I visited a service company that runs night work in its customers' laboratories and small-parts stores. It builds and maintains its own field machines. It needs a dual-arm mobile manipulator: a self-driving base with a load deck, and an upper body with a camera head and two six-axis arms with grippers. Volume is 50 a year. This is a premium product; a machine that stands still costs them more than its price.

**Work**
- It parks alongside benches and racks, 40 mm off, with no room to swing in.
- Both hands grip from above on tops 0.6 to 1.4 m high, at least 120 mm in from the edge.
- Parts are up to 80 mm wide. They go into a 600 × 400 × 120 mm tote on the deck.
- Each arm carries 3 kg at its flange, tool included, at full stretch. Existing tools need an ISO 9409-1-50-4-M6 flange.
- The deck carries 100 kg.

**Getting about**
- Doorways are 800 mm wide and 2 m high; arms may be folded.
- It turns on the spot within a 1.3 m circle.
- It drives at 0.9 m/s or more, climbs and holds on 1 in 12 ramps fully loaded, and crosses 5 mm floor steps.
- The robot weighs at most 250 kg without its load, because of the customers' platform lifts.

**Power and surroundings**
- It runs eight hours at 360 W average, on 48 V.
- It charges from existing floor plates, flush with the floor, with two contacts at 44 mm centres.
- Rooms are dry; IP20 is enough.
- People walk around it. It must stop for them, on touch, and by hand from any side. ISO 3691-4 applies to the driving.

**Upkeep**
- Their technicians exchange the battery and the arm drives on site with hand tools.

# The design

**What the bench and the floor ask for**

At the brief's limits the loaded robot weighs 350 kg. On a 1 in 12 ramp that pulls back with 350 × 9.81 × 0.083 = 285 N, plus about 70 N of rolling resistance.

The arm's worst case is full horizontal stretch. I put the 3 kg load 100 mm beyond the flange, and estimate upper arm 1 kg, elbow module 4, forearm 1 and wrist module 3.

**1. The column stands behind the tote**

A central column leaves 480 − 102 = 378 mm of deck at each end, too little for the tote's 400 mm side. At 245 mm behind the middle, it leaves 623 mm in front, so the tote lies lengthwise. The price is little reach over the front end, so the robot works to its side.

The deck is 6 mm aluminium on six posts. With 100 kg between two rows, average bending stress is (981 × 455 / 8) / (510 × 6² / 6) = 18 MPa.

**2. Mecanum wheels, one rocking axle**

Two driven wheels with castors turn on the spot, but cannot slide sideways to a bench. Four 203 mm mecanum wheels can. Each has a 200 W motor, a 30 to 1 right-angle gearbox and its own brake.

Four wheels on a rigid frame would leave one in the air at a floor step. The front axle therefore rocks about 2° each way on two 12 mm pins, against two rubber buffers. The fixed axle is at the rear, under the torso, where the arms' side moments come down.

**3. The shoulders rise and turn**

From J5 to the closed fingertips is up to 359 mm, and J2 to J5 is 590 mm. With fixed shoulders at the best middle height, the hands get only √(590² − 400²) − 349 = 85 mm past the edge. Arms 27 mm longer would just reach 120 mm, but cost J2 about 2 N m of its small reserve. A 200 mm lift gives more reach with the same arms.

The lift has two size 20 rails on a 20 mm mast and a 16 × 5 ball screw. Two stretched arms give 116 N m, and about 60 kg hangs 95 mm before the screw that carries it, another 56 N m. With blocks 80 mm apart, each takes 172 / 0.08 / 2 = 1.1 kN.

A waist turns both shoulders toward the bench; without it only one arm would reach. It is a hollow rotary table rated for 200 N m of tilting moment. The 85 mm column above it has a 10 mm wall, carries the cables inside, and runs through a guide on the cabinet top.

**4. Twelve arm joints, three sizes**

Each joint has a frameless motor, a 100 to 1 strain wave reducer, a brake and two encoder rings round a hollow shaft. One size throughout would simplify stock. But size 20 in place of size 14 adds 0.83 kg of bought parts per joint. Two of them at the wrist add 1.66 × 9.81 × 0.59 = 10 N m, taking J2 to 68 against its rated 64.

| Axis | Needs | Has |
|---|---|---|
| J1, J2 | 25 load + 33 arm = 58 N m | 64 rated, 107 peak; brake 1.3 × 100 = 130 |
| J3, J4 | 28 N m at J3 | 35 rated; motor 0.5 × 100 = 50 before losses |
| J5, J6 | about 10 N m | 14 rated; motor 25 before losses |
| Lift | 60 × 9.81 = 590 N | 2500 N |
| Waist | about 17 kg m² with both arms out sideways (estimate); 17 × 1.57 / 1.1 = 24 N m to reach 90°/s in 1.1 s | 0.64 × 50 = 32, 25 after losses |
| Wheels | 355 N together | 4 × 17 / 0.1015 = 670 N |

**5. Modules that a technician can exchange**

Two joints and their three boards share one housing; at the wrist, the last joint sits in a sleeve screwed to it. A hybrid cable runs from each module to the next through the hollow shafts, so a module comes off once its screws are out and its cables are undone and drawn back. At the shoulder, the torso shells come off first. All sockets lie under one cap with two screws.

Housings and links are hollow A356 castings with 4 mm walls. Machining such closed shapes from solid would need split parts.

**6. Hands that stay parallel**

Each finger hangs on a parallelogram, so the pads stay nearly parallel from shut to 94 mm open. The lead screw gives 550 N at its nut; with a 20 mm lever and 55 mm links, each pad presses with about 275 × 20 / 55 = 100 N. The screw locks itself, so a power cut does not drop the part.

**7. Power and stopping**

The 48 V, 75 Ah battery sits in a drawer behind a side door. It has 13 cells in series, so that when full, at 13 × 4.2 = 54.6 V, it stays under the 56 V at which the brake chopper cuts in. Its contacts mate as the drawer shuts. The charge shoe hangs 31 mm above the floor and has 35 mm of stroke.

Two laser scanners look from opposite corners. Scanners, bumper strips and four stop buttons, one on each side, feed a safety relay. It orders a safe stop, then opens two contactors in series, and all brakes close.

Arm cables hang in a loop that reaches down into the base and takes up the lift's travel, then rise through waist and column. The wrist camera's two cables run outside the right arm.

**Making, at 50 robots a year**

- Base frame, module housings and links: sand cast in A356, then milled at seats and pads. The patterns are affordable at this volume.
- Axles and wheel brackets: milled 6061. Column, flanges and pedestals: turned 6061.
- Mast and carriage plates: laser-cut 6061, with rail seats and edges milled. Spine plates: laser-cut 6061, drilled and tapped.
- Rotor and wheel shafts: turned C45 with ground journals.
- Base covers, skirts and doors: 1.5 mm steel. Cabinet skins: 1.5 mm aluminium. All are laser cut, rolled at the corners where they turn, and powder coated.
- Torso and head shells, caps and gripper bodies: PA12 powder printing, which needs no tools for curved shells.
- Bought: motors, reducers, bearings, brakes, encoders, wheels, rails, ball screw, rotary table, battery, sensors and boxed electronics.

**Assembly**

1. Fit scanners, wheel drives and charger to the base frame, then both axles, built aside.
2. Add pillars, middle floor, battery drawer and electrics.
3. Build the top plate with mast, carriage, waist and column, and lower it on.
4. Fit upper electrics, cabinet top, deck and covers.
5. Build the spine aside and bolt it to the column, then bolt on the shoulder modules, torso shells and head.
6. Join arms outward from the shoulders, draw the cables through, plug in, close the caps, and fit the grippers.

**Check against the brief**

- Parking 40 mm off: it slides in sideways, but the shoulders stand (644 − 618) / 2 = 13 mm out past the base, which leaves 27 mm beside a tall rack. How closely it steers is to be tested.
- Bench tops, 120 mm in: met; at least 159 mm at 0.6 m and 142 mm at 1.4 m. The arm is then straight, with little freedom left.
- Parts of 80 mm: met, 94 mm.
- Tote: met, 623 × 510 mm free; a hand reaches the far end with the waist turned.
- Arm load of 3 kg: to be tested; by estimate 58 of 64 N m, before the touch-sensitive covers are added. Gripper and camera use about half of it on the right hand.
- Tool flange: met, with four M6 on a 50 mm circle, a 31.5 mm recess and a 6 mm pin.
- Deck load: to be tested. The deck has 18 MPa on average, but the stress at its posts and in the cabinet top below them is not worked out.
- Doorway: height met, 1.81 m with lift up and head bowed. Width is 644 mm over the shoulders; the folded arm pose is to be tested.
- Turning circle: met by the base, 2 × (√(415² + 224²) + 85) = 1113 mm; with the folded arms, to be tested.
- Speed: met, 100 rpm gives 1.06 m/s.
- Ramp: force met; the brakes hold 4 × 0.7 × 30 / 0.1015 = 828 N. Roller grip to be tested.
- Floor steps of 5 mm: to be tested. The axle has the travel, but its buffers then shift 360 N from one front wheel to the other, and a lightly loaded front end may lift one. Each front wheel's load must be worked out, and softer buffers chosen if it is under 360 N.
- Mass of 250 kg: not shown yet; the estimate is 239 kg with grippers and camera, which leaves 11 kg for the touch-sensitive covers. With deck and cabinet skins in steel it would be 258 kg. Aluminium of the same thickness saves (0.51 × 0.665 × 6 + 3.0 × 0.378 × 1.5) × (7.9 − 2.7) = 19 kg, and 258 − 19 = 239 kg, though the deck bends almost three times as far. As 239 kg is an estimate, the finished robot must be weighed.
- Eight hours: met by a new battery as specified, 48 × 75 / 360 = 10 h. At 80% of its capacity it lasts 48 × 75 × 0.8 / 360 = 8.0 h only if run flat, so it must be exchanged sooner; when, is to be worked out from the chosen pack's cut-off. With 60 Ah only a new battery would last, 48 × 60 / 360 = 8.0 h, with no reserve for ageing. Made of the cells of a 60 Ah pack, 75 Ah would stand 180 × 75 / 60 = 225 mm high where 205 mm is free, and it can't grow enough sideways. So denser cells fill the same case, at no more than 29 kg; 48 × 75 / 29 = 124 Wh/kg is usual for nickel-based lithium packs, but the pack is still to be chosen.
- Floor charging: met, with contacts at 44 mm centres and 4 mm of stroke in hand.
- Stopping by hand: met, with a button on each side.
- Stopping on touch: missed in part. The front and rear bumper strips would leave 293 mm open at the middle of each side, so each side skirt carries a strip of 291 mm, below its screws. It plugs into the end of the front or rear strip, in series with it, as the safety relay's eight inputs are taken. But the arms have no touch sensor of their own. Arms and hands need touch-sensitive covers, also in series with the bumper strips; their shape, weight and wiring are still to be worked out. The covers must fit within J2's estimated reserve of 64 − 58 = 6 N m, and their wires within the 8 − 5 = 3 mm that the cable leaves free in the hollow shafts; both, and how hard an arm still hits, are to be tested.
- Stopping for people, and ISO 3691-4: to be tested.
- IP20: to be tested.
- Exchange on site: hand tools suffice by design; to be tested. The battery weighs 29 kg and needs two people.
- Cost: not costed.

One more point stays open: the outside camera cables limit how far the right arm's roll axes may turn. Whether their slack allows every bench and tote position must be worked out before release, and the loops lengthened if not.

The model that follows has no touch-sensitive covers yet. They hold up its release, and so do the choice of the battery pack and the tests and sums still open above, stopping for people first.

design.py (build123d, millimetres) builds the pieces and their assembly, and ends with product, the parts list, where each made piece names the folder of its shop programs. Its other words: bodies: what moves as one, the first standing still; joins: how the copies of a body hold; joints: a tree, each at 0 in the pose drawn; stops: copies that meet at the end of a range; loops: pins that close a linkage; couples: gears, screws, belts and cables; rolls: how it runs on the floor; cables: drawn only; order: each copy with the way it comes from, and how far; show: about six seconds of the product at work; along: threaded on before the wire is fixed; carries: the load of its use; yearly: how many are made in a year; spec: the ratings, loads, sizes and flows of such a product; drives: what moves each axis; tools: tool points with their payload. Part 1 of 6:

FILE: design.py
"""Dual-arm mobile manipulator: mecanum base, cabinet with lift and waist, torso, head, and two six-axis arms with grippers."""

import math
from collections import defaultdict, namedtuple
from contextlib import contextmanager
from functools import cache

from build123d import *


# ---- Screws: coarse pitch, clearance hole and counterbore by thread size
PITCH = {2: 0.4, 2.5: 0.45, 3: 0.5, 4: 0.7, 5: 0.8, 6: 1, 8: 1.25, 22: 1.5}
CLEARANCE = {2: 2.4, 2.5: 2.9, 3: 3.4, 4: 4.5, 5: 5.5, 6: 6.6, 8: 9}
COUNTERBORE = {2: 4.4, 2.5: 5.5, 3: 6, 4: 8, 5: 9.5, 6: 11, 8: 14.5}
PRESS, BEARING_PRESS, NYLON_PRESS = 0.02, 0.01, 0.08  # interference of a press fit, of a bearing ring, and of a pin in nylon
BEARING_CLEARANCE = "C3"  # ISO 5753-1, for the ball bearings whose rings are both pressed
SLIP = 0.04  # play of a pilot or a glued seat
LEAD = 0.5  # lead-in chamfer
MILLED_BREAK, SKIN_BREAK = 0.5, 0.3  # on the cut edges that a hand meets
WASHER_M6 = (6.4, 12, 1.6)  # ISO 7089
GROMMET_HOLE = 20

# ---- Base; the end with the button panel is the front, at -y
BASE_L, BASE_W, BASE_H, GROUND = 1000, 618, 425, 30
BUMPER_T, BUMPER_Z, BUMPER_LEAD = 19, (37, 73), (82, 55)
HALF_L, HALF_W = BASE_L / 2 - BUMPER_T, BASE_W / 2 - BUMPER_T
SKIN, SEAM, BODY_R, SKIRT_R = 1.5, 4, 30, 66
SLOT_Z, SLOT_FLOOR_T, SLOT_INSET, LIGHT_BAND_T = (143, 192), 2, 32, 3
FRONT_SEAM, REAR_SEAM, SEAM_SCREW = -116, 197, 11
TOP_PLATE_T = 15  # its edge is the black band
INLAY_X, INLAY_Y, INLAY_Z, INLAY_LAP = -180, -250, (270, 401), 8
PANEL_W, PANEL_H, PANEL_Z, PANEL_DEPTH = 262, 58, 334, 14
PANEL_PARTS = {"Video port": (-98,), "Charge socket": (-52,), "Off button": (-4,), "On button": (38,), "USB port": (77, 113)}
PANEL_HOLE = 22.3  # IEC 60947-5-1
CUP, CUP_DEPTH, CUP_WALL, BASE_STOP = 76, 14, 3.5, (-340, 340)
CAMERA, CAMERA_SLOT, CAMERA_HOLES, CAMERA_Z = (90, 25, 25), (88, 20), 45, 388
END_SCREW_X, COVER_SCREW_Z = 158, (210, 391)
SKIRT_SCREW_X, SKIRT_SCREW_Z, MID_SKIRT_SCREW = 120, 83, (110, 83)  # above the bumpers
LATCH, LATCH_BODY, LATCH_OFFSET, LATCH_Z = (54, 44), (36, 34), 116, 255
BOLT_CATCH, BOLT_THROW, PEG, PEG_TIP, PEG_LEAD = 6, 7, (8, 18), 3, 1.5  # a peg finds its hole from 4 aside
SCANNER_GAP, POCKET_Z, POCKET_BACK, POCKET_T = (140, 335), 136, 380, 2.5  # where the slot's floor and band end at a scanner's corner

# ---- Chassis
FLOOR_T, RIM_T, RIM_TOP, RIB_T, RIB_TOP, PAD_Z, DRAFT = 8, 9, 95, 7, 62, 44, 2
MID_FLOOR_T, TRAY_T = 6, 4
PILLAR_D, POST = 25, (40, 20)
WHEEL_D, WHEEL_W, WHEEL_X, WHEEL_Y = 203, 76, 208, 275
ROLLERS, ROLLER_D, ROLLER_L, WHEEL_CIRCLE = 12, 28, 80, 48
BEAM = (320, 100, 20)
BRACKET_X, BRACKET_T, BRACKET_W = 116, 44, 94
WHEEL_BEARING, BEARING_SPAN = (25, 47, 12), 25  # 6005
WHEEL_SEAT = WHEEL_BEARING[1] - BEARING_PRESS  # N7
WHEEL_RATIO, WHEEL_WINDOW = 30, 210  # a wheel drops out through its window
PIVOT_D, PIVOT_BLOCK = 12, (64, 20, 24)
PIVOT_BUSH, PIVOT_FLANGE = (14, 17), (20, 1)  # ISO 3547 flanged bush, whose flange takes the axle's thrust
BUFFER, BUFFER_X, BUFFER_SQUEEZE = (40, 20), 130, 1  # the rocking axle's rubber springs
Servo = namedtuple("Servo", "frame length pilot circle shaft reach screw socket")
SERVO_60, SERVO_80 = Servo(60, 135, 50, 70, 14, 30, 5, 83), Servo(80, 160, 70, 90, 19, 35, 6, 138)  # both with a spring-applied brake
GEARBOX_L, GEARBOX_NECK = 106, 45
CLAMP_D, CLAMP_Z, CLAMP_SLIT, CLAMP_SCREW = 34, (5, 17), 1.5, (11.5, -5, 11)  # the slit collar on a gearbox's input, and the seat of its screw
SCANNER, SCANNER_Z, SCANNER_OUT = (60, 60, 86), 104, 26
BATTERY, DRAWER_T, DRAWER_H, DRAWER_LIFT, SLIDE = (400, 220, 180), 2, 56, 5, (500, 12.7, 45)
BATTERY_END = 230  # behind the door; with the drawer out, the whole pack is clear of the body and lifts straight up
CHANNEL_HOLES, RUNNER_HOLES, SLIDE_T = (-196, -4, 188), (-160, 0, 160), 1.2
# Boxed units: length, width, height
BOXES = {
    "Servo drive": (96, 72, 35), "Lift drive": (150, 90, 45), "Computer": (190, 130, 65), "Power controller": (200, 90, 60), "Contactor": (56, 50, 70), "Converter": (160, 100, 50),
    "Sounder": (60, 60, 40), "Upper control box": (200, 120, 90), "Wireless client": (120, 80, 30), "Brake chopper": (96, 72, 45),
}

# ---- Cabinet and deck
CABINET_TOP, CABINET_TOP_T = 812, 8
CABINET_BAY = 276  # from the seam's post to the one that backs the long side
CABINET_STOP, CABINET_SCREW_Z = (185, 727), (446, 790)
ANTENNA, ANTENNA_AT = (50, 15), (-120, 380, CABINET_TOP)  # outside the metal skins
DECK_W, DECK_Y, DECK_Z, DECK_T = 510, (-480, 185), 859, 6
DECK_POST_D, DECK_POST_X, DECK_POST_Y = 16, 230, (-455, 0, 120)
COLUMN_Y, COLUMN_D, COLUMN_TOP = 245, 85, 942
GUIDE_D, GUIDE_TOP, DRUM_D, DRUM_TOP = 116, 913, 196, 886
VENT, DRUM_VENT, NECK_VENT = 6, (75, 863), (23, 1364)  # angle from the front, and height

# ---- Lift and waist
LIFT_TRAVEL, LIFT_LEAD, LIFT_SCREW_Y = 200, 5, 340
MAST_Y, MAST_W, MAST_T, RAIL_SEAT = 415, 220, 20, (24, 2)  # each rail lies against the inner shoulder of a milled seat
RAIL_X, RAIL_W, RAIL_HEIGHT, RAIL_Z, BLOCK_Z, BLOCK_HOLES = 75, 20, 30, (430, 800), (475, 555), (32, 36)  # size 20 profile rail
CARRIAGE_T, CARRIAGE_Z, SHELF_Z, GUSSET_T = 15, (435, 595), 467, 10
TABLE, TABLE_H, TABLE_CIRCLE, TABLE_BORE, WAIST_RATIO = 130, 50, 102, 50, 50
WAIST_RANGE, STOP_PIN, WAIST_STOP_T = 155, (8, 20), 10  # to the hard stop; the controller ends 5 degrees before it
COLUMN_WALL, COLUMN_SEAT, COLUMN_FOOT_T = 10, (66, 6), 15

# ---- Torso. Rows: height, half width, front, back, half width of the flat front, corner radius
ABDOMEN_ROWS = [(954, 76, 54, 50, 60, 6), (962, 82, 58, 54, 66, 6), (1042, 86, 63, 58, 70, 6)]
RIB_ROWS = [(1042, 118, 84, 74, 40, 8), (1132, 137, 93, 75, 40, 8)]
CHEST_ROWS = [(1132, 141, 96, 78, 80, 8), (1138, 145, 99, 80, 84, 8), (1295, 145, 99, 80, 84, 8), (1320, 138, 88, 76, 78, 8), (1346, 108, 62, 62, 60, 8)]
CHEST_SWEEP = 0.3  # how fast the front falls back beside its flat
SHELL, BACK_GROMMET = 3, (-100, 1160)
SOCKET_X, SOCKET_ROOT, SOCKET_END, SOCKET_BORE = (140, 170), (78, 78), (68, 66), 110
COLLAR_ROWS = [(1340, 70, 58, 60, 40, 12), (1370, 60, 48, 54, 32, 12)]
COLLAR_DISH = [(0, -18), (46, -18), (67, 0), (0, 0)]  # in its top, radius and depth: the bowed chin swings through it as the head turns
STRAP = [(-92, 1272), (-104, 1274), (-104, 1300), (-92, 1330), (-64, 1357), (30, 1357), (56, 1344), (-58, 1340)]  # over each shoulder, y and z
STRAP_X = (66, 92)
BREASTPLATE = [(0, 1172), (46, 1172), (62, 1215), (62, 1292), (0, 1292)]
BUCKLE = [(0, 1144), (40, 1144), (44, 1170), (0, 1170)]
STERNUM, STERNUM_W = [(-83, 1046), (-99, 1138), (-92, 1138)], 72  # it runs out downward from the buckle, y and z
WAIST_FLANGE_D, WAIST_FLANGE_T = 112, 12
SPINE_Y, SPINE_T, SPINE_TOP, SHOULDER_PLATE_T, SHOULDER_PLATE, NECK_PLATE_T = 28, 10, 1288, 15, 146, 3

# ---- Head, in rows like the torso's
HELMET_ROWS = [(1440, 76, 102, 78, 50, 22), (1484, 76, 102, 78, 50, 22), (1514, 72, 92, 73, 46, 22), (1535, 63, 74, 62, 38, 22), (1548, 46, 52, 44, 26, 18), (1553, 24, 26, 24, 13, 8)]
JAW_ROWS = [(1373, 42, 62, 56, 20, 10), (1395, 57, 74, 66, 28, 16), (1420, 68, 87, 73, 38, 20), (1440, 73, 97, 76, 46, 21)]
HEAD_SHELL, HEAD_CAMERA_Z = 2.5, 1457
HEAD_LENS, HEAD_CAMERA_PITCH = (-93, 1461), 25  # with the head bowed it sees the deck and both hands
VISOR_EDGE = ((-62, 1440), (-44, 1373))  # y and z
JAW_EDGE = ((-46, 1373), (62, 1398))
FIN = [(-62, 1432, 10), (-38, 1411, 14), (2, 1440, 10), (6, 1484), (66, 1596, 3), (58, 1602, 3), (-12, 1502), (-44, 1470, 10)]
FIN_T, NECK_D, TILT_Z, HEAD_PAN, HEAD_TILT = 8, 66, 1420, 90, (-15, 20)
NECK_BEARING, NECK_SPACER, NECK_POST_T, TILT_CHEEK, TILT_PIVOT = (60, 78, 10), 35, 10, 6, (8, 10)
BUS_SERVO, BUS_SERVO_AXIS, HORN_T, HORN_CIRCLE = (28.5, 46.5, 34), 11.25, 2.5, 16

# ---- Arms
SHOULDER_X, SHOULDER_Z = 270, 1233  # where J1 and J2 cross
FOOT_TO_SHOULDER, UPPER_ARM, FOREARM, WRIST_TO_FLANGE = 190, 266, 324, 155
POSE = {"right": (121, -13, -85, -5, -76, -57), "left": (-46, -29, 99, -41, 66, -140)}  # from the arm stretched out sideways
ARM_RANGES = (360, 135, 150, 360, 150, 360)  # each way; J2, J3 and J5 end where the arm folds onto itself, and the path planner keeps it off the torso
ARM_SPEEDS = (180, 180, 180, 180, 200, 200)
ARM_RATIO = 100

# An actuator's z = 0 is the reducer's seat, and its output looks up
Size = namedtuple("Size", "name flange screws depth motor stack coil gap rotor_bore lead brake output output_circle output_screws seal rated peak")
SIZE_20 = Size(20, 90, 12, 13, 70, 18, 5, 51, 40, 1.8, 56, 66, 54, 8, 96, 64, 107)
SIZE_17 = Size(17, 80, 9, 11, 60, 10, 4.5, 43, 33, 1.6, 48, 58, 46, 6, 85, 35, 70)
SIZE_14 = Size(14, 70, 6, 8, 50, 8, 4, 35, 26, 1.4, 40, 52, 42, 4, 75, 14, 36)
REDUCER_FLANGE, REDUCER_TOP, OUTPUT_FACE = 6, 10, 15
HOUSING_WALL, HOUSING_BACK = 3, 6
MODULE_FACE, LINK_FACE, LINK_WEB = 3, 11, 10  # the seal fills the room between the two faces
SEAL_STRETCH, SEAL_SQUEEZE = 0.9, 1  # on the radius, and along the axis
ROTOR_BEARING = (15, 24, 5)  # 6802
ROTOR_JOURNAL, ROTOR_SEAT = ROTOR_BEARING[0] + BEARING_PRESS, ROTOR_BEARING[1] - BEARING_PRESS  # k5, N7
FRONT_BEARING_Z = 2.5
GENERATOR_BORE, BRAKE_BORE, ENCODER_BORE, SHAFT_BORE = 17, 14, 13.5, 11
GENERATOR_FLATS, BRAKE_FLATS, FLATS_PLAY = 16, 13, 0.2  # across the flats that carry the torque; the play comes off the shaft, whose round centres the hubs
TAIL_BEARING = (10, 19, 5)  # 6800; it centres the cable tube's free end and the output's ring in the encoder
TUBE_D, TUBE_BORE = TAIL_BEARING[0] + BEARING_PRESS, 8  # k5
BRAKE_DISC, BRAKE_LENGTH, BRAKE_EAR, BRAKE_CIRCLE, BRAKE_PILOT = 35, 12, 2, 46, 21
READER_D, READER_CIRCLE, READER_HEIGHT, ENCODER_D, ENCODER_T, TAIL = 27, 34, 9.2, 22, 2.5, 24  # TAIL: from the housing's back to the tube's end
READER_TURN = 120
DOWEL_ANGLE = 0  # the output screws stand half a pitch from it

# A module's z is its roll axis and its y the pitch axis; they cross at its origin
Module = namedtuple("Module", "name size d pitch_seat roll_seat slant crown")
SHOULDER = Module("Shoulder", SIZE_20, 104, 64, 102, 34, 69)
ELBOW = Module("Elbow", SIZE_17, 91, 55, 89, 30, 62)
WRIST = Module("Wrist", SIZE_14, 80, 52, 79, 26, 55)
CAST_WALL, CAP_WALL, CAP_SLANT = 4, 2.5, 22
GASKET, GASKET_FREE = 2, 3  # foam, squeezed by a third
ROLL_STEP = 1.5  # the roll barrel's radius is this much under the pitch barrel's
CAP_ROWS = [(0, 1, 1), (0.5, 0.55, 0.96), (0.88, 0.2, 0.84), (1, 0.1, 0.66)]  # the dome: share of its height, of the slant and of the radius
J6_SEAT = 125
BOARD_D, BOARD_T, BOARD_GAP = 62, 1.6, 6
BOARD_POSTS = {20: 40, 17: 35, 14: 30}  # by the actuator's size
BOARD_NAMES = ("Bus board", "Control board", "Power board")  # outward: all sockets lie open when the cap is off
TRUNK_HOLE, TRUNK_HOLES = 9, {"pitch": (0, 0), "roll": (0, -15)}  # through the stack, in a board's x and y
CAP_BOSS, CAP_LAND, CAP_SCREW_IN, CAP_PAD = (8, 7), 5.5, 4.5, 8  # a cap stands on two lands, and is screwed to two pads in the housing
CAP_PILOT, CAP_PILOT_PLAY = (1.6, 5.5), 0.8  # its rim enters the cored bore

# A link's hub: the actuator that it sits on, its diameter and length, and its cap's diameter and slant
Hub = namedtuple("Hub", "size d length cap slant")
SHOULDER_HUB, ELBOW_HUB = Hub(SIZE_20, 96, 57, 80, 0), Hub(SIZE_17, 85, 50, 70, 0)
ROOT_HUB, WRIST_HUB = Hub(SIZE_17, 85, 53, 70, 15), Hub(SIZE_14, 75, 45, 66, 0)
LINK_CAP_T, LINK_CAP_RIM = 4, 7
# Sections of the beams: y, z, lean toward +y, width, thickness
UPPER_ARM_ROWS = [(103, 0, 0, 90, 51), (103, 50, 0, 87, 53), (100, 100, 0, 81, 54), (96, 168, 0, 76, 51), (92, 216, 0, 76, 47), (91, UPPER_ARM, 0, 79, 44)]
FOREARM_ROWS = [(4, 126, 72, 77, 42), (40, 142, 52, 75, 52), (66, 172, 28, 69, 50), (80, 215, 10, 63, 45), (85, 270, 2, 63, 40), (85, FOREARM, 0, 69, 39)]
BEAM_FULLNESS = 2.8
PEDESTAL_D, PEDESTAL_FLANGE, PEDESTAL_FOOT, PEDESTAL_CIRCLE, PEDESTAL_BORE = 94, 146, 12, 128, 76
PEDESTAL_TURN, PEDESTAL_PAIR = 52.5, 15  # two pairs of screws, where a straight driver passes the module's barrel
FLANGE_CIRCLE, FLANGE_RECESS, FLANGE_PIN = 50, 31.5, 6  # ISO 9409-1-50-4-M6
FLANGE_TURN = 22.5  # the tool's holes lie between the output's screws
TRUNK = 5  # hybrid cable: two 48 V cores that end in ferrules, and an EtherCAT quad whose plug passes the cable tubes
TOOL_LEAD, TOOL_SOCKET_ANGLE, TOOL_SOCKET_Z = 3.5, 270, 8

# ---- Grippers: z from the tool face, the fingers open along x
GRIPPER_D, COUPLING_D, COUPLING_T, GRIPPER_T, GRIPPER_TOP = 74, 64, 14, 45, 105
CRANK_PIVOT, ROCKER_PIVOT, FINGER_LINK = (32, 74), (15, 98), 55
FINGER_ANGLE, FINGER_ANGLES, LEVER_LEVEL = 32, (-4, 52), 24  # the links' lean: as drawn, shut and open, and with the lever level
FINGER_W, LINK_T, LINK_W, LINK_PLAY, FINGER_PIN = 22, 6, 11, 0.2, 4
FINGER_TIP, FINGER_FACE, FINGER_TOE, FINGER_PAD = (-24, 71), 49, 0.4, (32, 4)  # the faces toe in by as much as the pins' play lets them yield
FINGER = [(0, -9, 6), (8, -1, 6), (-6, 42, 20), (-15, FINGER_TIP[1], 3), (*FINGER_TIP, 1), (FINGER_TIP[0] + FINGER_FACE * math.tan(math.radians(FINGER_TOE)), FINGER_TIP[1] - FINGER_FACE, 8)]
YOKE_PIN_X, YOKE_H, GRIP_NUT_D, GRIP_LEAD, GRIP_MOTOR_Z, GRIP_MOTOR = 12, 10, 12, 1, 50, (35, 34)
GRIP_INLET = Rot(0, 0, TOOL_SOCKET_ANGLE + FLANGE_TURN) * Pos(0, 0, 30) * Rot(0, 90, 0)  # its z looks out along the motor's lead
WRIST_CAMERA, WRIST_CAMERA_AT, CAMERA_PLATE_T = (152, 46, 52), (62, 65), 4

# ---- The wrist camera's two cables hang outside the right arm, from an eye on each strap.
# While they are fitted, the program keeps that arm's roll axes within their slack.
OUTER_CABLE, TIE_W, TIE_T = 5, 4.8, 1.3
TIE_EYES = {"Upper arm": [(14, 32), (24, 29)], "Forearm": [(39, 10), (34, 20)]}
OUTER_LOOPS = [[(-18, 179, 227), (-75, 188, 288), (-150, 120, 305)], [(5, 190, 204), (-13, 238, 240), (-76, 213, 291), (-140, 133, 300)]]  # in the upper arm's frame
BEHIND_SHOULDER = [[(115, 8, -150), (105, 70, -30), (16, 142, 90)], [(123, 8, -150), (113, 70, -30), (28, 139, 90)]]
BELOW_WRIST = [[(42, 115, 265), (-10, 135, 330)], [(36, 128, 265), (-12, 145, 325)]]  # in the forearm's frame


# ======== Features ========

X, Y, Z = Vector(1, 0, 0), Vector(0, 1, 0), Vector(0, 0, 1)
UP, DOWN = (Align.CENTER, Align.CENTER, Align.MIN), (Align.CENTER, Align.CENTER, Align.MAX)
CUT = Mode.SUBTRACT
HERE = Location()
TO_X, TO_Y, FLIP = Rot(0, 90, 0), Rot(-90, 0, 0), Rot(180, 0, 0)  # turn +z to +x, +y and -z
SIDES = (-1, 1)

Bore = namedtuple("Bore", "at out d depth kind")  # a hole by its mouth and the way that this looks
HOLES = defaultdict(list)  # each piece's hole table


def polar(radius, angle, z=0):
    return (radius * math.cos(math.radians(angle)), radius * math.sin(math.radians(angle)), z)


def circle(diameter, count, z=0, start=0):
    return [polar(diameter / 2, start + 360 * k / count, z) for k in range(count)]


def grid(xs, ys, zs):
    return [(x, y, z) for x in xs for y in ys for z in zs]


def both(size, about=0):
    return (about - size, about + size)


def level(points, z):
    return [(x, y, z) for x, y, *_ in points]


def point(frame, *p):
    return (frame * Pos(*p)).position


def points_in(frame, points):
    return [point(frame, *p) for p in points]


def way(frame, direction):
    return point(frame, *direction) - frame.position


def drilled(d, depth, out, points, kind="drill"):
    return [Bore(Vector(p), out, d, depth, kind) for p in points]


def reamed(d, depth, out, points, through=False):
    return drilled(d, depth, out, points, "ream through" if through else "ream")


def tapped(m, depth, out, points, through=False):
    return drilled(m, depth, out, points, "tap through" if through else "tap")


def cleared(m, depth, out, points, counter=0, sunk=False):
    return drilled(CLEARANCE[m], depth, out, points, "countersink" if sunk else "drill") + (drilled(COUNTERBORE[m], counter, out, points, "counterbore") if counter else [])


def holes_in(frame, holes):
    return [h._replace(at=point(frame, *h.at), out=way(frame, h.out)) for h in holes]


def countersink(hole):
    """Across the mouth: for an ISO 10642 head, or else to lead a peg in."""
    return next((2.24 * m for m, d in CLEARANCE.items() if d == hole.d), hole.d + 2 * PEG_LEAD)


def drill(holes):
    """Cuts a hole table. The drill runs on below a blind thread or a blind reamed hole."""
    alike = defaultdict(list)
    for h in holes:
        alike[h.d, h.depth, h.kind].append(h)
    for (d, depth, kind), some in alike.items():
        with Locations(*[Plane(h.at, z_dir=h.out).location for h in some]):
            Cylinder(d / 2, depth, align=DOWN, mode=CUT)
            if kind == "tap":
                Cylinder((d - PITCH[d]) / 2, depth + 2 * PITCH[d], align=DOWN, mode=CUT)
            if kind == "ream":
                Cylinder(d / 2 - 0.1, depth + 1, align=DOWN, mode=CUT)
            if kind == "countersink":
                Cone(0, countersink(some[0]) / 2, countersink(some[0]) / 2, align=DOWN, mode=CUT)


def rod(d, z0, z1, frame=HERE, mode=Mode.ADD):
    with Locations(frame * Pos(0, 0, (z0 + z1) / 2)):
        Cylinder(d / 2, abs(z1 - z0), mode=mode)


def block(xs, ys, zs, mode=Mode.ADD, r=0, frame=HERE):
    """A block between three pairs of coordinates, its upright edges rounded by r."""
    with BuildSketch(Plane(frame * Pos(sum(xs) / 2, sum(ys) / 2, min(zs)))) as outline:
        Rectangle(abs(xs[1] - xs[0]), abs(ys[1] - ys[0]))
        if r:
            fillet(outline.vertices(), r)
    extrude(outline.sketch, abs(zs[1] - zs[0]), mode=mode)


def outline_of(corners, plane=Plane.XY):
    """A sketch through corners (u, v) or (u, v, radius)."""
    area = sum(a[0] * b[1] - a[1] * b[0] for a, b in zip(corners, [*corners[1:], corners[0]]))
    with BuildSketch(plane) as outline:
        Polygon(*[c[:2] for c in (corners if area > 0 else corners[::-1])], align=None)
        for u, v, radius in (c for c in corners if len(c) > 2 and c[2]):
            fillet(outline.vertices().sort_by_distance((u, v, 0))[0], radius)
    return outline.sketch


def mirrored(half):
    """The corners of one half, then those of the other."""
    return [*half, *[(-u, *rest) for u, *rest in half[::-1] if u]]


def turn(profile, frame=HERE, mode=Mode.ADD):
    """Revolves corners (radius, z) about the frame's z."""
    revolve(outline_of(profile, Plane(frame * Plane.XZ.location)), Axis(frame.position, way(frame, Z)), mode=mode)


def ring(inner, outer, z0, z1, lead=0):
    """The profile of a plain ring, by its diameters."""
    a, b = inner / 2, outer / 2
    if lead:
        return [(a, z0 + lead), (a + lead, z0), (b - lead, z0), (b, z0 + lead), (b, z1 - lead), (b - lead, z1), (a + lead, z1), (a, z1 - lead)]
    return [(a, z0), (b, z0), (b, z1), (a, z1)]


# ======== Standard parts ========

CAP_HEAD = {2: (3.8, 1.5), 2.5: (4.5, 2), 3: (5.5, 2.5), 4: (7, 3), 5: (8.5, 4), 6: (10, 5), 8: (13, 6)}  # ISO 4762: head, key
SMALL_KEY = {3: 2, 4: 2.5, 5: 3, 6: 4, 8: 5}  # ISO 7380 and ISO 10642


def hexagon(flats, z0, z1, mode=Mode.ADD):
    with BuildSketch(Plane.XY.offset(z0)) as outline:
        RegularPolygon(flats / 2, 6, major_radius=False)
    extrude(outline.sketch, z1 - z0, mode=mode)


def make_cap_screw(m, length):
    head, key = CAP_HEAD[m]
    with BuildPart() as screw:
        turn([(0, -length), (m / 2, -length), (m / 2, 0), (head / 2, 0), (head / 2, m), (0, m)])
        hexagon(key, m / 2, m, CUT)
    return screw.part


def make_button_screw(m, length):
    with BuildPart() as screw:
        turn([(0, -length), (m / 2, -length), (m / 2, 0), (0.95 * m, 0), (0.9 * m, 0.2 * m), (0.4 * m, 0.55 * m), (0, 0.55 * m)])
        hexagon(SMALL_KEY[m], 0.2 * m, m, CUT)
    return screw.part


def make_sunk_screw(m, length):
    with BuildPart() as screw:
        turn([(0, -length), (m / 2, -length), (m / 2, -0.62 * m), (1.12 * m, 0), (0, 0)])
        hexagon(SMALL_KEY[m], -0.4 * m, 0, CUT)
    return screw.part


def make_dowel(d, length):
    with BuildPart() as pin:
        Cylinder(d / 2, length, align=UP)
        chamfer(pin.edges().filter_by(GeomType.CIRCLE), d / 10)
    return pin.part


def make_ring(inner, outer, width):
    with BuildPart() as plain:
        turn(ring(inner, outer, 0, width))
    return plain.part


def make_insert(m, length):
    with BuildPart() as insert:
        turn(ring(m, m + 1, -length, 0))
    return insert.part


def make_bearing_ring(inner, outer, width):
    with BuildPart() as race:
        turn(ring(inner, outer, 0, width, 0.3))
    return race.part


# ======== Chassis ========

INNER_L, INNER_W = HALF_L - SKIN, HALF_W - SKIN
FLOOR_Z, MID_Z, PLATE_Z = GROUND + FLOOR_T, SLOT_Z[1] + MID_FLOOR_T, BASE_H - TOP_PLATE_T
DOOR_Y, DOOR_W = (FRONT_SEAM + REAR_SEAM) / 2, REAR_SEAM - FRONT_SEAM - SEAM
ENDS = (HERE, Rot(0, 0, 180))
AXLE_Z, PIVOT_Z = WHEEL_D / 2, PAD_Z + BEAM[2] / 2
PILLARS = grid(both(232), both(125), [0]) + grid(both(110), both(420), [0])
TRAY_SCREWS = grid(both(110), both(40), [0])
BEAM_SCREWS = grid(both(92), both(40), [0])
BRACKET_SCREWS = grid(both(11, BRACKET_X + BRACKET_T / 2), both(38), [0])
PIVOT_BLOCKS = [Pos(0, y, PAD_Z) for y in both((BEAM[1] + PIVOT_BLOCK[1]) / 2 + PIVOT_FLANGE[1] + 0.2, -WHEEL_Y)]
PIVOT_SCREWS = grid(both(22), [0], [0])
BUFFER_Z = FLOOR_Z - 2  # a spot face
BUFFER_SEATS, BUFFER_POCKET = grid(both(BUFFER_X), [-WHEEL_Y], [BUFFER_Z]), (BUFFER[0] + 8, BUFFER_Z + BUFFER[1] - BUFFER_SQUEEZE - PAD_Z)
SCANNER_FRAMES = [end * Pos(SKIRT_R - HALF_W, SKIRT_R - HALF_L, 0) * Rot(0, 0, -45) for end in ENDS]  # -y looks out of the corner
SCANNER_FEET = grid(both(14), [12 - SCANNER_OUT], [0])
SLOT_HANGERS = grid(both(244), both(60), [0]) + grid(both(50), both(435), [0])
SEAM_POSTS = {seam: [Pos(side * (INNER_W - POST[1] / 2), seam, 0) * Rot(0, 0, 90 * side) for side in SIDES] for seam in (FRONT_SEAM, REAR_SEAM)}  # -y looks at the skin
END_POSTS = [end * Pos(x, POST[1] / 2 - INNER_L + behind, 0) for end, behind in zip(ENDS, (SKIN, 0)) for x in both(END_SCREW_X + SEAM_SCREW)]
BASE_POSTS = SEAM_POSTS[FRONT_SEAM] + SEAM_POSTS[REAR_SEAM] + END_POSTS
CABLE_WINDOW = (both(75), both(22, -236))
CHARGE_WINDOW = (both(46), both(26))
DRAWER = Pos(0, DOOR_Y, MID_Z)
DRAWER_HALF = BATTERY[1] / 2 + 5 + DRAWER_T
RAIL_SCREWS = grid((-200, 0, 200), [-DRAWER_HALF - SLIDE[1] - 11], [0])
BATTERY_BACK = BATTERY_END - BATTERY[0]
BATTERY_SOCKET = Pos(BATTERY_BACK - 35, -60, 0)  # in the drawer's frame
SOCKET_SCREWS = grid([0], both(26), [0])
BAND_X, BAND_Y, BAND_SEAM = HALF_W - SLOT_INSET, HALF_L - SLOT_INSET, 150
BAND_BACK = LIGHT_BAND_T + 4  # screw heads back the light bands' upper edges
BAND_STOPS = [p for end in ENDS for p in points_in(end, grid([BAND_X - BAND_BACK], (-370, -200, -80, 80, 200), [SLOT_Z[1]]) + grid((-130, 0, 170), [BAND_BACK - BAND_Y], [SLOT_Z[1]]))]
POCKET_SCREWS = [(-151, -437, SLOT_Z[1]), (-205, -391, SLOT_Z[1])]
DIN_RAILS = [Pos(x, y, MID_Z) * Rot(0, 0, 90) for x, y in ((120, -335), (-230, DOOR_Y + 45))]  # the second is just behind the service door
DIN_SCREWS = grid(both(55), [0], [0])
RAIL_UNITS = {"Safety relay": DIN_RAILS[0] * Pos(-37, 0), "Fuse block": DIN_RAILS[0] * Pos(25, 0), "Breaker": DIN_RAILS[1]}


def post_feet(posts, z):
    return [point(post, 0, 0, z) for post in posts]


def box_screws(name, z=0):
    return grid(both(BOXES[name][0] / 2 + 6), [0], [z])


def box_holes(units, depth):
    return [h for name, frame in units for h in holes_in(frame, tapped(4, depth, Z, box_screws(name), through=True))]


TRAY_UNITS = [("Servo drive", Pos(x, y, PAD_Z + TRAY_T)) for y in both(100) for x in both(63)]
FLOOR_UNITS = [
    ("Computer", Pos(-40, -335, MID_Z)), ("Power controller", Pos(-110, -160, MID_Z)), ("Contactor", Pos(90, -160, MID_Z)), ("Contactor", Pos(190, -160, MID_Z)),
    ("Converter", Pos(-150, 385, MID_Z)), ("Sounder", Pos(150, 400, MID_Z)),
]
CHARGER_SCREWS = grid(both(76), [0], [0])

HOLES["Base frame"] = [
    *cleared(8, PAD_Z - GROUND, -Z, level(PILLARS, GROUND), sunk=True),
    *tapped(8, PAD_Z - GROUND, Z, points_in(Pos(0, WHEEL_Y, PAD_Z), BEAM_SCREWS), through=True),
    *tapped(8, BUFFER_Z - GROUND, Z, BUFFER_SEATS, through=True),
    *cleared(6, PAD_Z - GROUND, -Z, level([p for f in PIVOT_BLOCKS for p in points_in(f, PIVOT_SCREWS)], GROUND), sunk=True),
    *tapped(5, PAD_Z - GROUND, Z, level(TRAY_SCREWS + [p for f in SCANNER_FRAMES for p in points_in(f, SCANNER_FEET)], PAD_Z), through=True),
    *[h for end in ENDS for h in holes_in(end, drilled(6, RIM_T + 1, -Y, [(BUMPER_LEAD[0], -INNER_L, BUMPER_LEAD[1])]))],
    *[h for side in SIDES for h in tapped(4, RIM_T + 1, Y * side, grid(both(SKIRT_SCREW_X), [side * INNER_L], [SKIRT_SCREW_Z]), through=True)],
    *[h for side in SIDES for h in tapped(4, RIM_T + 1, X * side, grid([side * INNER_W], (FRONT_SEAM - SEAM_SCREW, REAR_SEAM + SEAM_SCREW), [SKIRT_SCREW_Z]) + grid([side * INNER_W], both(MID_SKIRT_SCREW[0], DOOR_Y), [MID_SKIRT_SCREW[1]]), through=True)],
]
# Machined pads: frame, length, width
FRAME_PADS = [
    *[(Pos(p), 32, 32) for p in PILLARS], *[(Pos(p), 24, 24) for p in TRAY_SCREWS], *[(Pos(0, WHEEL_Y) * Pos(p), 32, 32) for p in BEAM_SCREWS],
    *[(f * Pos(0, 3 * side, -PAD_Z), 70, 22) for side, f in zip(SIDES, PIVOT_BLOCKS)], *[(f * Pos(0, 12 - SCANNER_OUT), 50, 30) for f in SCANNER_FRAMES],
]
# Ribs: middle, length, width
FRAME_RIBS = [*[((0, y), 2 * INNER_W - RIM_T, RIB_T) for y in both(160)], *[((x, 0), RIB_T, 320) for x in both(150)], *[((0, y), RIB_T, 110) for y in both(INNER_L - 60)]]


def drafted(frame, length, width, r, z0, z1, mode=Mode.ADD):
    """A rib or pad narrows as it rises, and a pocket widens."""
    change = 2 * (z1 - z0) * math.tan(math.radians(DRAFT)) * (1 if mode == CUT else -1)
    sections = []
    for z, more in ((z0, 0), (z1, change)):
        with BuildSketch(Plane(frame * Pos(0, 0, z))) as section:
            RectangleRounded(length + more, width + more, r + more / 2)
        sections.append(section.sketch)
    loft(sections, ruled=True, mode=mode)


def frame_pockets(casting, pad_top):
    drafted(HERE, 2 * (INNER_W - RIM_T), 2 * (INNER_L - RIM_T), SKIRT_R - SKIN - RIM_T, FLOOR_Z, RIM_TOP + 3, CUT)
    for middle, length, width in FRAME_RIBS:
        drafted(Pos(*middle), length, width, 2, FLOOR_Z, RIB_TOP)
    for frame, length, width in FRAME_PADS:
        drafted(frame, length, width, 10, FLOOR_Z, pad_top)
    fillet(casting.faces().filter_by(Axis.Z).filter_by_position(Axis.Z, FLOOR_Z - 0.1, FLOOR_Z + 0.1).edges(), 2.5)
    for p in grid(both(WHEEL_X), both(WHEEL_Y), [0]):
        drafted(Pos(p), WHEEL_W + 18, WHEEL_WINDOW, 10, GROUND - 3, FLOOR_Z + 1, CUT)
    drafted(HERE, *(2 * span[1] for span in CHARGE_WINDOW), 6, GROUND - 3, FLOOR_Z + 1, CUT)


def break_rim(plate, edge):
    if edge:
        chamfer([e for face in plate.faces().filter_by(Axis.Z) for e in face.outer_wire().edges()], edge)


def make_base_frame(edge=MILLED_BREAK):
    with BuildPart() as frame:
        block(both(INNER_W), both(INNER_L), (GROUND, RIM_TOP), r=SKIRT_R - SKIN)
        break_rim(frame, edge)
        frame_pockets(frame, PAD_Z)
        for p in BUFFER_SEATS:
            rod(BUFFER_POCKET[0], 0, FLOOR_T, Pos(p), CUT)
        drill(HOLES["Base frame"])
    return frame.part


for name in ("Fixed axle", "Rocking axle"):
    HOLES[name] = [h for end in ENDS for h in holes_in(end, cleared(8, BEAM[2], -Z, BRACKET_SCREWS, 9))]
HOLES["Fixed axle"] += cleared(8, BEAM[2], Z, level(BEAM_SCREWS, BEAM[2]))
HOLES["Rocking axle"] += reamed(PIVOT_D - PRESS, BEAM[1], Y, [(0, BEAM[1] / 2, BEAM[2] / 2)], through=True)


def make_axle(name):
    with BuildPart() as beam:
        block(both(BEAM[0] / 2), both(BEAM[1] / 2), (0, BEAM[2]), r=3)
        if name == "Rocking axle":
            for x in both(BUFFER_X):
                rod(BUFFER_POCKET[0], 0, BUFFER_POCKET[1], Pos(x, 0), CUT)
        drill(HOLES[name])
    return beam.part


HOLES["Axle buffer"] = drilled(8, BUFFER_Z - GROUND, Z, [(0, 0, 0)], "stud")


def make_axle_buffer():
    with BuildPart() as buffer:
        rod(BUFFER[0], 0, BUFFER[1])
        rod(8, GROUND - BUFFER_Z, 0)
    return buffer.part


BUSH_SEAT = (0, PIVOT_BLOCK[1] / 2, BEAM[2] / 2)  # on the face that looks at the axle
HOLES["Pivot block"] = [
    *tapped(6, PIVOT_BLOCK[2], -Z, PIVOT_SCREWS, through=True),
    *drilled(PIVOT_BUSH[0] - 0.2, 2, Y, [BUSH_SEAT], "countersink"),  # clears the bend under the bush's flange
    *reamed(PIVOT_BUSH[0] - PRESS, PIVOT_BLOCK[1], Y, [BUSH_SEAT], through=True),
]


def make_pivot_block():
    with BuildPart() as lug:
        block(both(PIVOT_BLOCK[0] / 2), both(PIVOT_BLOCK[1] / 2), (0, PIVOT_BLOCK[2]), r=2)
        drill(HOLES["Pivot block"])
    return lug.part


def make_pivot_bush():
    bore, sleeve, rim, t = (PIVOT_D + SLIP) / 2, PIVOT_BUSH[0] / 2, PIVOT_FLANGE[0] / 2, PIVOT_FLANGE[1]
    with BuildPart() as bush:
        turn([(bore, t - PIVOT_BUSH[1]), (sleeve, t - PIVOT_BUSH[1]), (sleeve, 0), (rim, 0), (rim, t), (bore, t)])
    return bush.part


# A wheel unit's z is the axle, outward from the gearbox's face
PILOT_L, WHEEL_FACE = 3, WHEEL_X - WHEEL_W / 2 - BRACKET_X
BEARING_END = PILOT_L + BEARING_SPAN + WHEEL_BEARING[2]
BRACKET_FOOT, BRACKET_LIP = PAD_Z + BEAM[2] - AXLE_Z, 42
GEARBOX_SEAT = (SERVO_60.pilot + SLIP, PILOT_L + 0.5)  # for a 60 gearbox's 50 h7 pilot


def servo_screws(servo, z):
    return circle(servo.circle, 4, z, 45)


HOLES["Wheel bracket"] = cleared(5, BRACKET_T, Z, servo_screws(SERVO_60, BRACKET_T), 7) + tapped(8, 16, -Y, [(y, BRACKET_FOOT, x - BRACKET_X) for x, y, _ in BRACKET_SCREWS])


def make_wheel_bracket():
    with BuildPart() as bracket:
        extrude(outline_of(mirrored([(BRACKET_W / 2, BRACKET_FOOT), (BRACKET_W / 2, 36, 16)])), BRACKET_T)
        seat, recess, depth = WHEEL_SEAT / 2, GEARBOX_SEAT[0] / 2, GEARBOX_SEAT[1]
        turn([(0, 0), (recess + LEAD, 0), (recess, LEAD), (recess, depth), (0, depth)], mode=CUT)
        turn([(0, depth), (seat + LEAD, depth), (seat, depth + LEAD), (seat, BEARING_END), (BRACKET_LIP / 2, BEARING_END), (BRACKET_LIP / 2, BRACKET_T), (0, BRACKET_T)], mode=CUT)
        drill(HOLES["Wheel bracket"])
    return bracket.part


KEY_W, KEY_TOP = 5, 9.3  # DIN 6885 on a 14 shaft
CLIP_GROOVE, CLIP_T = 23.9, 1.2  # DIN 471, 25
JOURNAL, KEYED_BORE = (WHEEL_BEARING[0] + BEARING_PRESS) / 2, SERVO_60.shaft / 2  # k5 and H7
WHEEL_SHAFT = [
    (KEYED_BORE, LEAD), (KEYED_BORE + LEAD, 0), (JOURNAL - LEAD, 0), (JOURNAL, LEAD), (JOURNAL, BEARING_END), (15, BEARING_END), (15, BRACKET_T + 2), (30, BRACKET_T + 2), (30, WHEEL_FACE),
    (12.48, WHEEL_FACE), (12.48, WHEEL_FACE + 4 - LEAD), (12, WHEEL_FACE + 4), (KEYED_BORE, WHEEL_FACE + 4),
]
HOLES["Wheel shaft"] = tapped(6, WHEEL_FACE - BRACKET_T - 2, Z, circle(WHEEL_CIRCLE, 4, WHEEL_FACE, 45), through=True)


def make_wheel_shaft():
    with BuildPart() as shaft:
        turn(WHEEL_SHAFT)
        turn(ring(CLIP_GROOVE, 30, PILOT_L - CLIP_T - 0.1, PILOT_L), mode=CUT)
        block((0, KEY_TOP), both(KEY_W / 2), (0, WHEEL_FACE + 4), CUT)
        drill(HOLES["Wheel shaft"])
    return shaft.part


BEARING_SPACER = ring(41, WHEEL_BEARING[1] - 0.1, PILOT_L + WHEEL_BEARING[2], PILOT_L + BEARING_SPAN, 0.3)


def make_bearing_spacer():
    with BuildPart() as spacer:
        turn(BEARING_SPACER)
    return spacer.part


def make_circlip():
    with BuildPart() as clip:
        turn(ring(CLIP_GROOVE, 30, 0, CLIP_T))
        block((0, 20), both(1.5), (0, CLIP_T), CUT)
    return clip.part


GEARBOX_INPUT = Pos(0, GEARBOX_NECK, SERVO_60.frame / 2 - GEARBOX_L) * Rot(90, 0, 0)  # the motor's frame
CROWN_Z = GEARBOX_INPUT.position.Z + 11.3
HOLES["Wheel gearbox"] = tapped(5, 10, Z, servo_screws(SERVO_60, 0)) + holes_in(GEARBOX_INPUT, tapped(5, 10, -Z, servo_screws(SERVO_60, 0)))


def motor_socket(frame, depth):
    rod(SERVO_60.pilot + SLIP, 0, PILOT_L + 0.5, frame, CUT)
    rod(23, 0, depth, frame, CUT)
    rod(CLAMP_D + 4, 0, CLAMP_Z[1] + 1, frame, CUT)
    rod(COUNTERBORE[4] + 1, -SERVO_60.frame / 2, 0, frame * Pos(CLAMP_SCREW) * TO_Y, CUT)  # the driver's way to the clamp screw


def make_wheel_gearbox():
    half = SERVO_60.frame / 2
    with BuildPart() as case:
        block(both(half), both(half), (-12, 0), r=3)
        rod(SERVO_60.frame - 1, -50, 0)
        block(both(half), (-half, GEARBOX_NECK), (-GEARBOX_L, SERVO_60.frame - GEARBOX_L))
        rod(SERVO_60.pilot, 0, PILOT_L)
        rod(36, -1, PILOT_L, mode=CUT)
        rod(SERVO_60.shaft + 1, 15 - GEARBOX_L, 0, mode=CUT)
        rod(41, CROWN_Z - 0.1, -15.9, mode=CUT)
        motor_socket(GEARBOX_INPUT, GEARBOX_NECK)
        drill(HOLES["Wheel gearbox"])
    return case.part


def make_gearbox_output():
    with BuildPart() as shaft:
        rod(SERVO_60.shaft - SLIP / 2, 16 - GEARBOX_L, 32)  # h7: it slides into the wheel shaft, and its key carries the torque
        rod(40, CROWN_Z, -16)  # bevel wheel and planet carrier
        block((0, KEY_TOP - 0.3), both(KEY_W / 2 - 0.01), (4, 29))
    return shaft.part


HOLES["Gearbox input"] = HOLES["Table pinion"] = [
    *cleared(4, CLAMP_D / 2, -Y, [(CLAMP_SCREW[0], -CLAMP_D / 2, CLAMP_SCREW[2])], CLAMP_D / 2 + CLAMP_SCREW[1]),
    *tapped(4, CLAMP_D / 2 - CLAMP_SLIT, -Y, [(CLAMP_SCREW[0], CLAMP_SLIT / 2, CLAMP_SCREW[2])], through=True),
]


def make_input_sleeve():
    """The motor's shaft slides in, and one screw draws the slit collar shut on it."""
    bore, (mouth, back), floor = (SERVO_60.shaft + SLIP / 2) / 2, CLAMP_Z, SERVO_60.reach + 1  # F7
    with BuildPart() as sleeve:
        rod(22, mouth, GEARBOX_NECK - 8)
        rod(CLAMP_D, mouth, back)
        turn([(0, mouth), (bore + LEAD, mouth), (bore, mouth + LEAD), (bore, floor), (0, floor)], mode=CUT)
        block((0, CLAMP_D), both(CLAMP_SLIT / 2), CLAMP_Z, CUT)
        block((0, CLAMP_D), both(CLAMP_D), (back, back + CLAMP_SLIT), CUT)  # frees the collar's jaws from the sleeve
        drill(HOLES["Gearbox input"])
    return sleeve.part


SERVO_FLANGE = 8


def servo_socket(servo, frame):
    return point(frame, servo.frame / 2 + 8, 0, -servo.socket)


def make_servo_motor(servo):
    half, notch = servo.frame / 2, servo.frame / 2 - 0.3 * servo.frame
    with BuildPart() as motor:
        block(both(half), both(half), (-SERVO_FLANGE, 0), r=3)
        extrude(outline_of(mirrored([(notch, -half), (half, -notch), (half, notch), (notch, half)])), 25 - servo.length)
        rod(servo.frame - 4, -servo.length, 0)  # encoder cover
        rod(servo.pilot, 0, PILOT_L)
        block((half - 6, half + 8), both(10), both(18, -servo.socket))  # sockets
        rod(servo.shaft + 1, 20 - servo.length, PILOT_L, mode=CUT)
        rod(half + 1, 35 - servo.length, -15, mode=CUT)
        drill(cleared(servo.screw, SERVO_FLANGE, Z, servo_screws(servo, 0)))
    return motor.part


def make_servo_rotor(servo):
    with BuildPart() as rotor:
        rod(servo.shaft, 21 - servo.length, servo.reach)
        rod(servo.frame / 2, 36 - servo.length, -16)
    return rotor.part


def roller_frames(hand):
    return [Rot(0, 0, 360 * k / ROLLERS) * Pos((WHEEL_D - ROLLER_D) / 2, 0, 0) * Rot(45 * hand, 0, 0) for k in range(ROLLERS)]


def make_wheel_hub(hand):
    half = WHEEL_W / 2
    with BuildPart() as hub:
        turn([(12.5, -half), (98, -half), (98, 2 - half), (42, 2 - half), (42, half - 2), (98, half - 2), (98, half), (34, half), (34, 12 - half), (12.5, 12 - half)])
        with Locations(*roller_frames(hand)):
            Cylinder(2.5, 102)
        drill(cleared(6, 12, -Z, circle(WHEEL_CIRCLE, 4, -half, 45)))
    return hub.part


def make_roller():
    with BuildPart() as roller:
        with BuildSketch(Plane.XZ):
            with BuildLine():
                ThreePointArc((9.4, -ROLLER_L / 2), (ROLLER_D / 2, 0), (9.4, ROLLER_L / 2))
                Polyline((9.4, ROLLER_L / 2), (2.55, ROLLER_L / 2), (2.55, -ROLLER_L / 2), (9.4, -ROLLER_L / 2))
            make_face()
        revolve(axis=Axis.Z)
    return roller.part


PILLAR_L = SLOT_Z[1] - PAD_Z
HOLES["Pillar"] = tapped(8, 18, -Z, [(0, 0, 0)]) + tapped(8, 18, Z, [(0, 0, PILLAR_L)])


def make_pillar():
    with BuildPart() as pillar:
        rod(PILLAR_D, 0, PILLAR_L)
        drill(HOLES["Pillar"])
    return pillar.part


def post_holes(z0, z1, screw_heights):
    return tapped(8, 18, -Z, [(0, 0, z0)]) + tapped(8, 18, Z, [(0, 0, z1)]) + tapped(4, 10, -Y, grid(both(SEAM_SCREW), [-POST[1] / 2], screw_heights))


def either_way_up(x, zs):
    return [(x, -POST[1] / 2, height) for z in zs for height in (z, MID_Z + PLATE_Z - z)]


HOLES["Base post"] = post_holes(MID_Z, PLATE_Z, COVER_SCREW_Z[1:])
HOLES["Door post"] = post_holes(MID_Z, PLATE_Z, ()) + tapped(4, 10, -Y, either_way_up(-SEAM_SCREW, COVER_SCREW_Z)) + drilled(PEG[0] + 0.3, POST[1], -Y, either_way_up(SEAM_SCREW, COVER_SCREW_Z[1:]), "countersink")


def make_post(name):
    with BuildPart() as post:
        block(both(POST[0] / 2), both(POST[1] / 2), (MID_Z, PLATE_Z))
        drill(HOLES[name])
    return post.part


HOLES["Drive tray"] = cleared(5, TRAY_T, Z, level(TRAY_SCREWS, PAD_Z + TRAY_T)) + box_holes(TRAY_UNITS, TRAY_T) + tapped(4, TRAY_T, Z, level(CHARGER_SCREWS, PAD_Z + TRAY_T), through=True)


def make_drive_tray():
    zs = (PAD_Z, PAD_Z + TRAY_T)
    with BuildPart() as tray:
        block(both(130), both(145), zs, r=10)
        block(*CHARGE_WINDOW, zs, CUT, 6)
        drill(HOLES["Drive tray"])
    return tray.part


HOLES["Middle floor"] = [
    *cleared(8, MID_FLOOR_T, Z, level(PILLARS, MID_Z), sunk=True),
    *cleared(8, MID_FLOOR_T, -Z, post_feet(BASE_POSTS, SLOT_Z[1]), sunk=True),
    *tapped(4, MID_FLOOR_T, Z, points_in(DRAWER * BATTERY_SOCKET, SOCKET_SCREWS) + [p for rail in DIN_RAILS for p in points_in(rail, DIN_SCREWS)] + [p for end in ENDS for p in points_in(DRAWER * end, RAIL_SCREWS)], through=True),
    *tapped(4, MID_FLOOR_T, Z, level(SLOT_HANGERS + BAND_STOPS + [p for end in ENDS for p in points_in(end, POCKET_SCREWS)], MID_Z), through=True),
    *box_holes(FLOOR_UNITS, MID_FLOOR_T),
]


def make_middle_floor():
    zs = (SLOT_Z[1], MID_Z)
    with BuildPart() as floor:
        block(both(INNER_W), both(INNER_L), zs, r=BODY_R - SKIN)
        for x, y, _ in grid(both(WHEEL_X), both(WHEEL_Y), [0]):
            block(both(WHEEL_W / 2 + 9, x), both(62, y), zs, CUT, 8)
        block(*CABLE_WINDOW, zs, CUT, 15)
        block(both(50), (200, LIFT_SCREW_Y + 55), zs, CUT, 10)  # the lift motor's tail, and cables
        drill(HOLES["Middle floor"])
    return floor.part


def make_cable_bush():
    """Lines a floor's cable window; z = 0 is the floor's underside."""
    with BuildPart() as bush:
        for grow, zs, mode in ((5, (-2, 0), Mode.ADD), (-0.4, (0, TOP_PLATE_T + 1), Mode.ADD), (-2.4, (-2, TOP_PLATE_T + 1), CUT)):
            block(*[(a - grow, b + grow) for a, b in CABLE_WINDOW], zs, mode, 15 + grow)
        ends = bush.faces().sort_by(Axis.Z)
        fillet([edge for face in (ends[0], ends[-1]) for edge in face.inner_wires()[0].edges()], 1.5)
    return bush.part


HOLES["Slot hanger"] = tapped(4, 10, -Z, [(0, 0, SLOT_Z[0])]) + drilled(4, 6, -Z, [(0, 0, SLOT_Z[1])], "stud")


def make_slot_hanger():
    with BuildPart() as hanger:
        hexagon(7, *SLOT_Z)
        rod(4, SLOT_Z[1], SLOT_Z[1] + 6)
        drill(HOLES["Slot hanger"][:1])
    return hanger.part


SCANNER_BACK = SCANNER[1] / 2 - SCANNER_OUT
SCANNER_SCREWS = grid(both(16), [SCANNER_BACK], [SCANNER_Z + 12])
HOLES["Scanner"] = tapped(4, 8, Y, SCANNER_SCREWS)
HOLES["Scanner bracket"] = cleared(4, 5, -Y, SCANNER_SCREWS) + cleared(5, 5, -Z, level(SCANNER_FEET, PAD_Z))


def make_scanner():
    with BuildPart() as scanner:
        block(both(SCANNER[0] / 2), both(SCANNER[1] / 2, -SCANNER_OUT), (SCANNER_Z, SLOT_Z[0] - 3), r=8)
        turn([(0, SLOT_Z[0] - 3), (27, SLOT_Z[0] - 3), (22, SCANNER_Z + SCANNER[2], 4), (0, SCANNER_Z + SCANNER[2])], Pos(0, -SCANNER_OUT))
        drill(HOLES["Scanner"])
    return scanner.part


def angle_bar(length, corner, legs, wall):
    """A length of stock angle along x, from its heel (y, z), with legs along y and z."""
    (y, z), (a, b) = corner, legs
    block(both(length / 2), (y, y + a), (z, z + math.copysign(wall, b)))
    block(both(length / 2), (y, y + math.copysign(wall, a)), (z, z + b))


CAMERA_BACK = -INNER_L + SKIN + 0.5 + CAMERA[1]
CAMERA_HANGERS = grid(both(22), [CAMERA_BACK + 18], [PLATE_Z])

SLIDE_Z = DRAWER_LIFT + 30
SLIDE_FRAMES = [Pos(0, side * (DRAWER_HALF + SLIDE[1]), SLIDE_Z) * Rot(90 * side, 0, 0) for side in SIDES]  # z looks at the drawer
# Angles: length, heel, legs, wall
ANGLES = {
    "Scanner bracket": (50, (SCANNER_BACK + 5, PAD_Z), (-40, 80), 5),
    "Camera bracket": (64, (CAMERA_BACK, PLATE_Z), (30, -30), 3),
    "Drawer rail": (SLIDE[0], (-DRAWER_HALF - SLIDE[1], 0), (-20, 60), 4),
}
HOLES["Camera bracket"] = cleared(3, 3, -Y, grid(both(CAMERA_HOLES / 2), [CAMERA_BACK], [CAMERA_Z])) + cleared(4, 3, Z, CAMERA_HANGERS)
HOLES["Drawer rail"] = cleared(4, 4, -Z, RAIL_SCREWS) + tapped(4, 4, Y, grid([side * x for side in SIDES for x in CHANNEL_HOLES], [-DRAWER_HALF - SLIDE[1]], [SLIDE_Z]), through=True)  # for either side
HOLES["Depth camera"] = tapped(3, 5, Y, grid(both(CAMERA_HOLES / 2), [0], [0]))


def make_angle(name):
    with BuildPart() as angle:
        angle_bar(*ANGLES[name])
        drill(HOLES[name])
    return angle.part


def make_depth_camera():
    with BuildPart() as camera:
        with BuildSketch(Plane.XZ):
            SlotOverall(CAMERA[0], CAMERA[2])
        extrude(amount=CAMERA[1])
        drill(HOLES["Depth camera"] + drilled(9, 0.6, -Y, grid((-30, -12, 18, 32), [-CAMERA[1]], [0])))
    return camera.part


def ball_track(half):
    return [(half, 5.2), (half + 1.8, 7.8), (half, 10.4)]


def slide_rail(half_section):
    extrude(outline_of(mirrored(half_section), Plane.YZ), SLIDE[0] / 2, both=True)


def make_slide_channel():
    with BuildPart() as channel:
        slide_rail([(SLIDE[2] / 2, 0), (SLIDE[2] / 2, 10.4), *ball_track(18.7)[::-1], (18.7, SLIDE_T)])
        block((5, 15), (7.5, 10.5), (0, 4.8))  # stop
        drill(cleared(4, SLIDE_T, -Z, grid(CHANNEL_HOLES, [0], [0])))
    return channel.part


def make_slide_middle():
    with BuildPart() as middle:
        slide_rail([(18.65, 3.7), *ball_track(18.65), *ball_track(14.9)[::-1], (14.9, 3.7 + SLIDE_T)])
        block((5 - SLIDE[0] / 2, 15), (7, 11), (0, 5), CUT)
        block((-15, SLIDE[0] / 2), (-11, -7), (0, 5), CUT)
        drill(drilled(10, 5, -Z, grid(CHANNEL_HOLES, [0], [0])))
    return middle.part


def make_slide_runner():
    with BuildPart() as runner:
        slide_rail([(13, SLIDE[1] - SLIDE_T), (13, 5.2), *ball_track(14.85), (14.85, SLIDE[1])])
        block((-15, -5), (-10.5, -7.5), (3.8, SLIDE[1]))  # stop
        block((SLIDE[0] / 2 - 20, SLIDE[0] / 2 + 6), both(7), (7, SLIDE[1] - SLIDE_T))  # the lock's release lever
        drill(cleared(4, SLIDE_T, Z, grid(RUNNER_HOLES, [0], [SLIDE[1]])))
    return runner.part


BATTERY_Z = DRAWER_LIFT + DRAWER_T
BATTERY_SCREWS = grid([BATTERY_END + 10], both(70), [0])
CONNECTOR, CONNECTOR_NOSE = Pos(11, 0, 40) * TO_X, (30, 36)  # its z runs from the socket's floor toward the pack
CONTACTS = [(Pos(0, -8), 6, 14), (Pos(0, 8), 6, 14), (Pos(-9, 0), 3, 9)]  # place, diameter, length; the short pilot pin switches the pack on last and off first
DRAWER_X = (BATTERY_BACK - 10, BATTERY_END + 22)
DRAWER_PATH = mirrored([(DRAWER_HALF, DRAWER_LIFT + DRAWER_H), (DRAWER_HALF, DRAWER_LIFT, 2 * DRAWER_T)])[::-1]
HOLES["Battery"] = cleared(4, 3, -Z, level(BATTERY_SCREWS, BATTERY_Z))
HOLES["Drawer"] = drilled(5.4, DRAWER_T, Z, level(BATTERY_SCREWS, BATTERY_Z)) + [h for end in ENDS for h in holes_in(end, drilled(5.4, DRAWER_T, -Y, grid(RUNNER_HOLES, [-DRAWER_HALF], [SLIDE_Z])))]


def folded(path, t, z0, z1, plane=Plane.XY):
    """Sheet bent along a path of corners (u, v, outer radius); the metal lies to the path's left."""
    spots = [Vector(c[0], c[1]) for c in path]
    lefts = [Z.cross(b - a).normalized() for a, b in zip(spots, spots[1:])]
    inner = [p + (a + b) * (t / (1 + a.dot(b))) for p, a, b in zip(spots, [lefts[0], *lefts], [*lefts, lefts[-1]])]
    extrude(outline_of([*path, *[(p.X, p.Y, c[2] - t if len(c) > 2 else 0) for p, c in zip(inner, path)][::-1]], plane.offset(z0)), z1 - z0)


def make_drawer():
    with BuildPart() as drawer:
        folded(DRAWER_PATH, DRAWER_T, *DRAWER_X, Plane.YZ)
        drill(HOLES["Drawer"])
    return drawer.part


def make_clinch_nut():
    with BuildPart() as nut:
        turn([(2, -0.9), (2.7, -0.9), (2.7, 0), (3.95, 0), (3.95, 2), (2, 2)])
    return nut.part


def connector_nose(grow, zs, mode=Mode.ADD, frame=CONNECTOR):
    block(*(both(size / 2 + grow) for size in CONNECTOR_NOSE), zs, mode, 3 + grow, frame)


def make_battery():
    end, top = BATTERY_END, BATTERY_Z + BATTERY[2]
    with BuildPart() as battery:
        block((BATTERY_BACK, end), both(BATTERY[1] / 2 - 0.5), (BATTERY_Z, top), r=6)
        block((0, end + 20), both(85), (BATTERY_Z, BATTERY_Z + 3), r=4)  # lug
        block((end, end + 30), both(50), both(7, top - 70))  # handle
        block((end, end + 22), both(42), both(7, top - 70), CUT)
        connector_nose(0, (2, 24), frame=BATTERY_SOCKET * CONNECTOR)  # the live contacts lie deep in its insulation
        chamfer(battery.faces().sort_by(Axis.X)[0].edges(), 2)
        for at, d, length in CONTACTS:
            rod(d + 0.1, 0, length + 2, BATTERY_SOCKET * CONNECTOR * at, CUT)
        drill(HOLES["Battery"])
    return battery.part
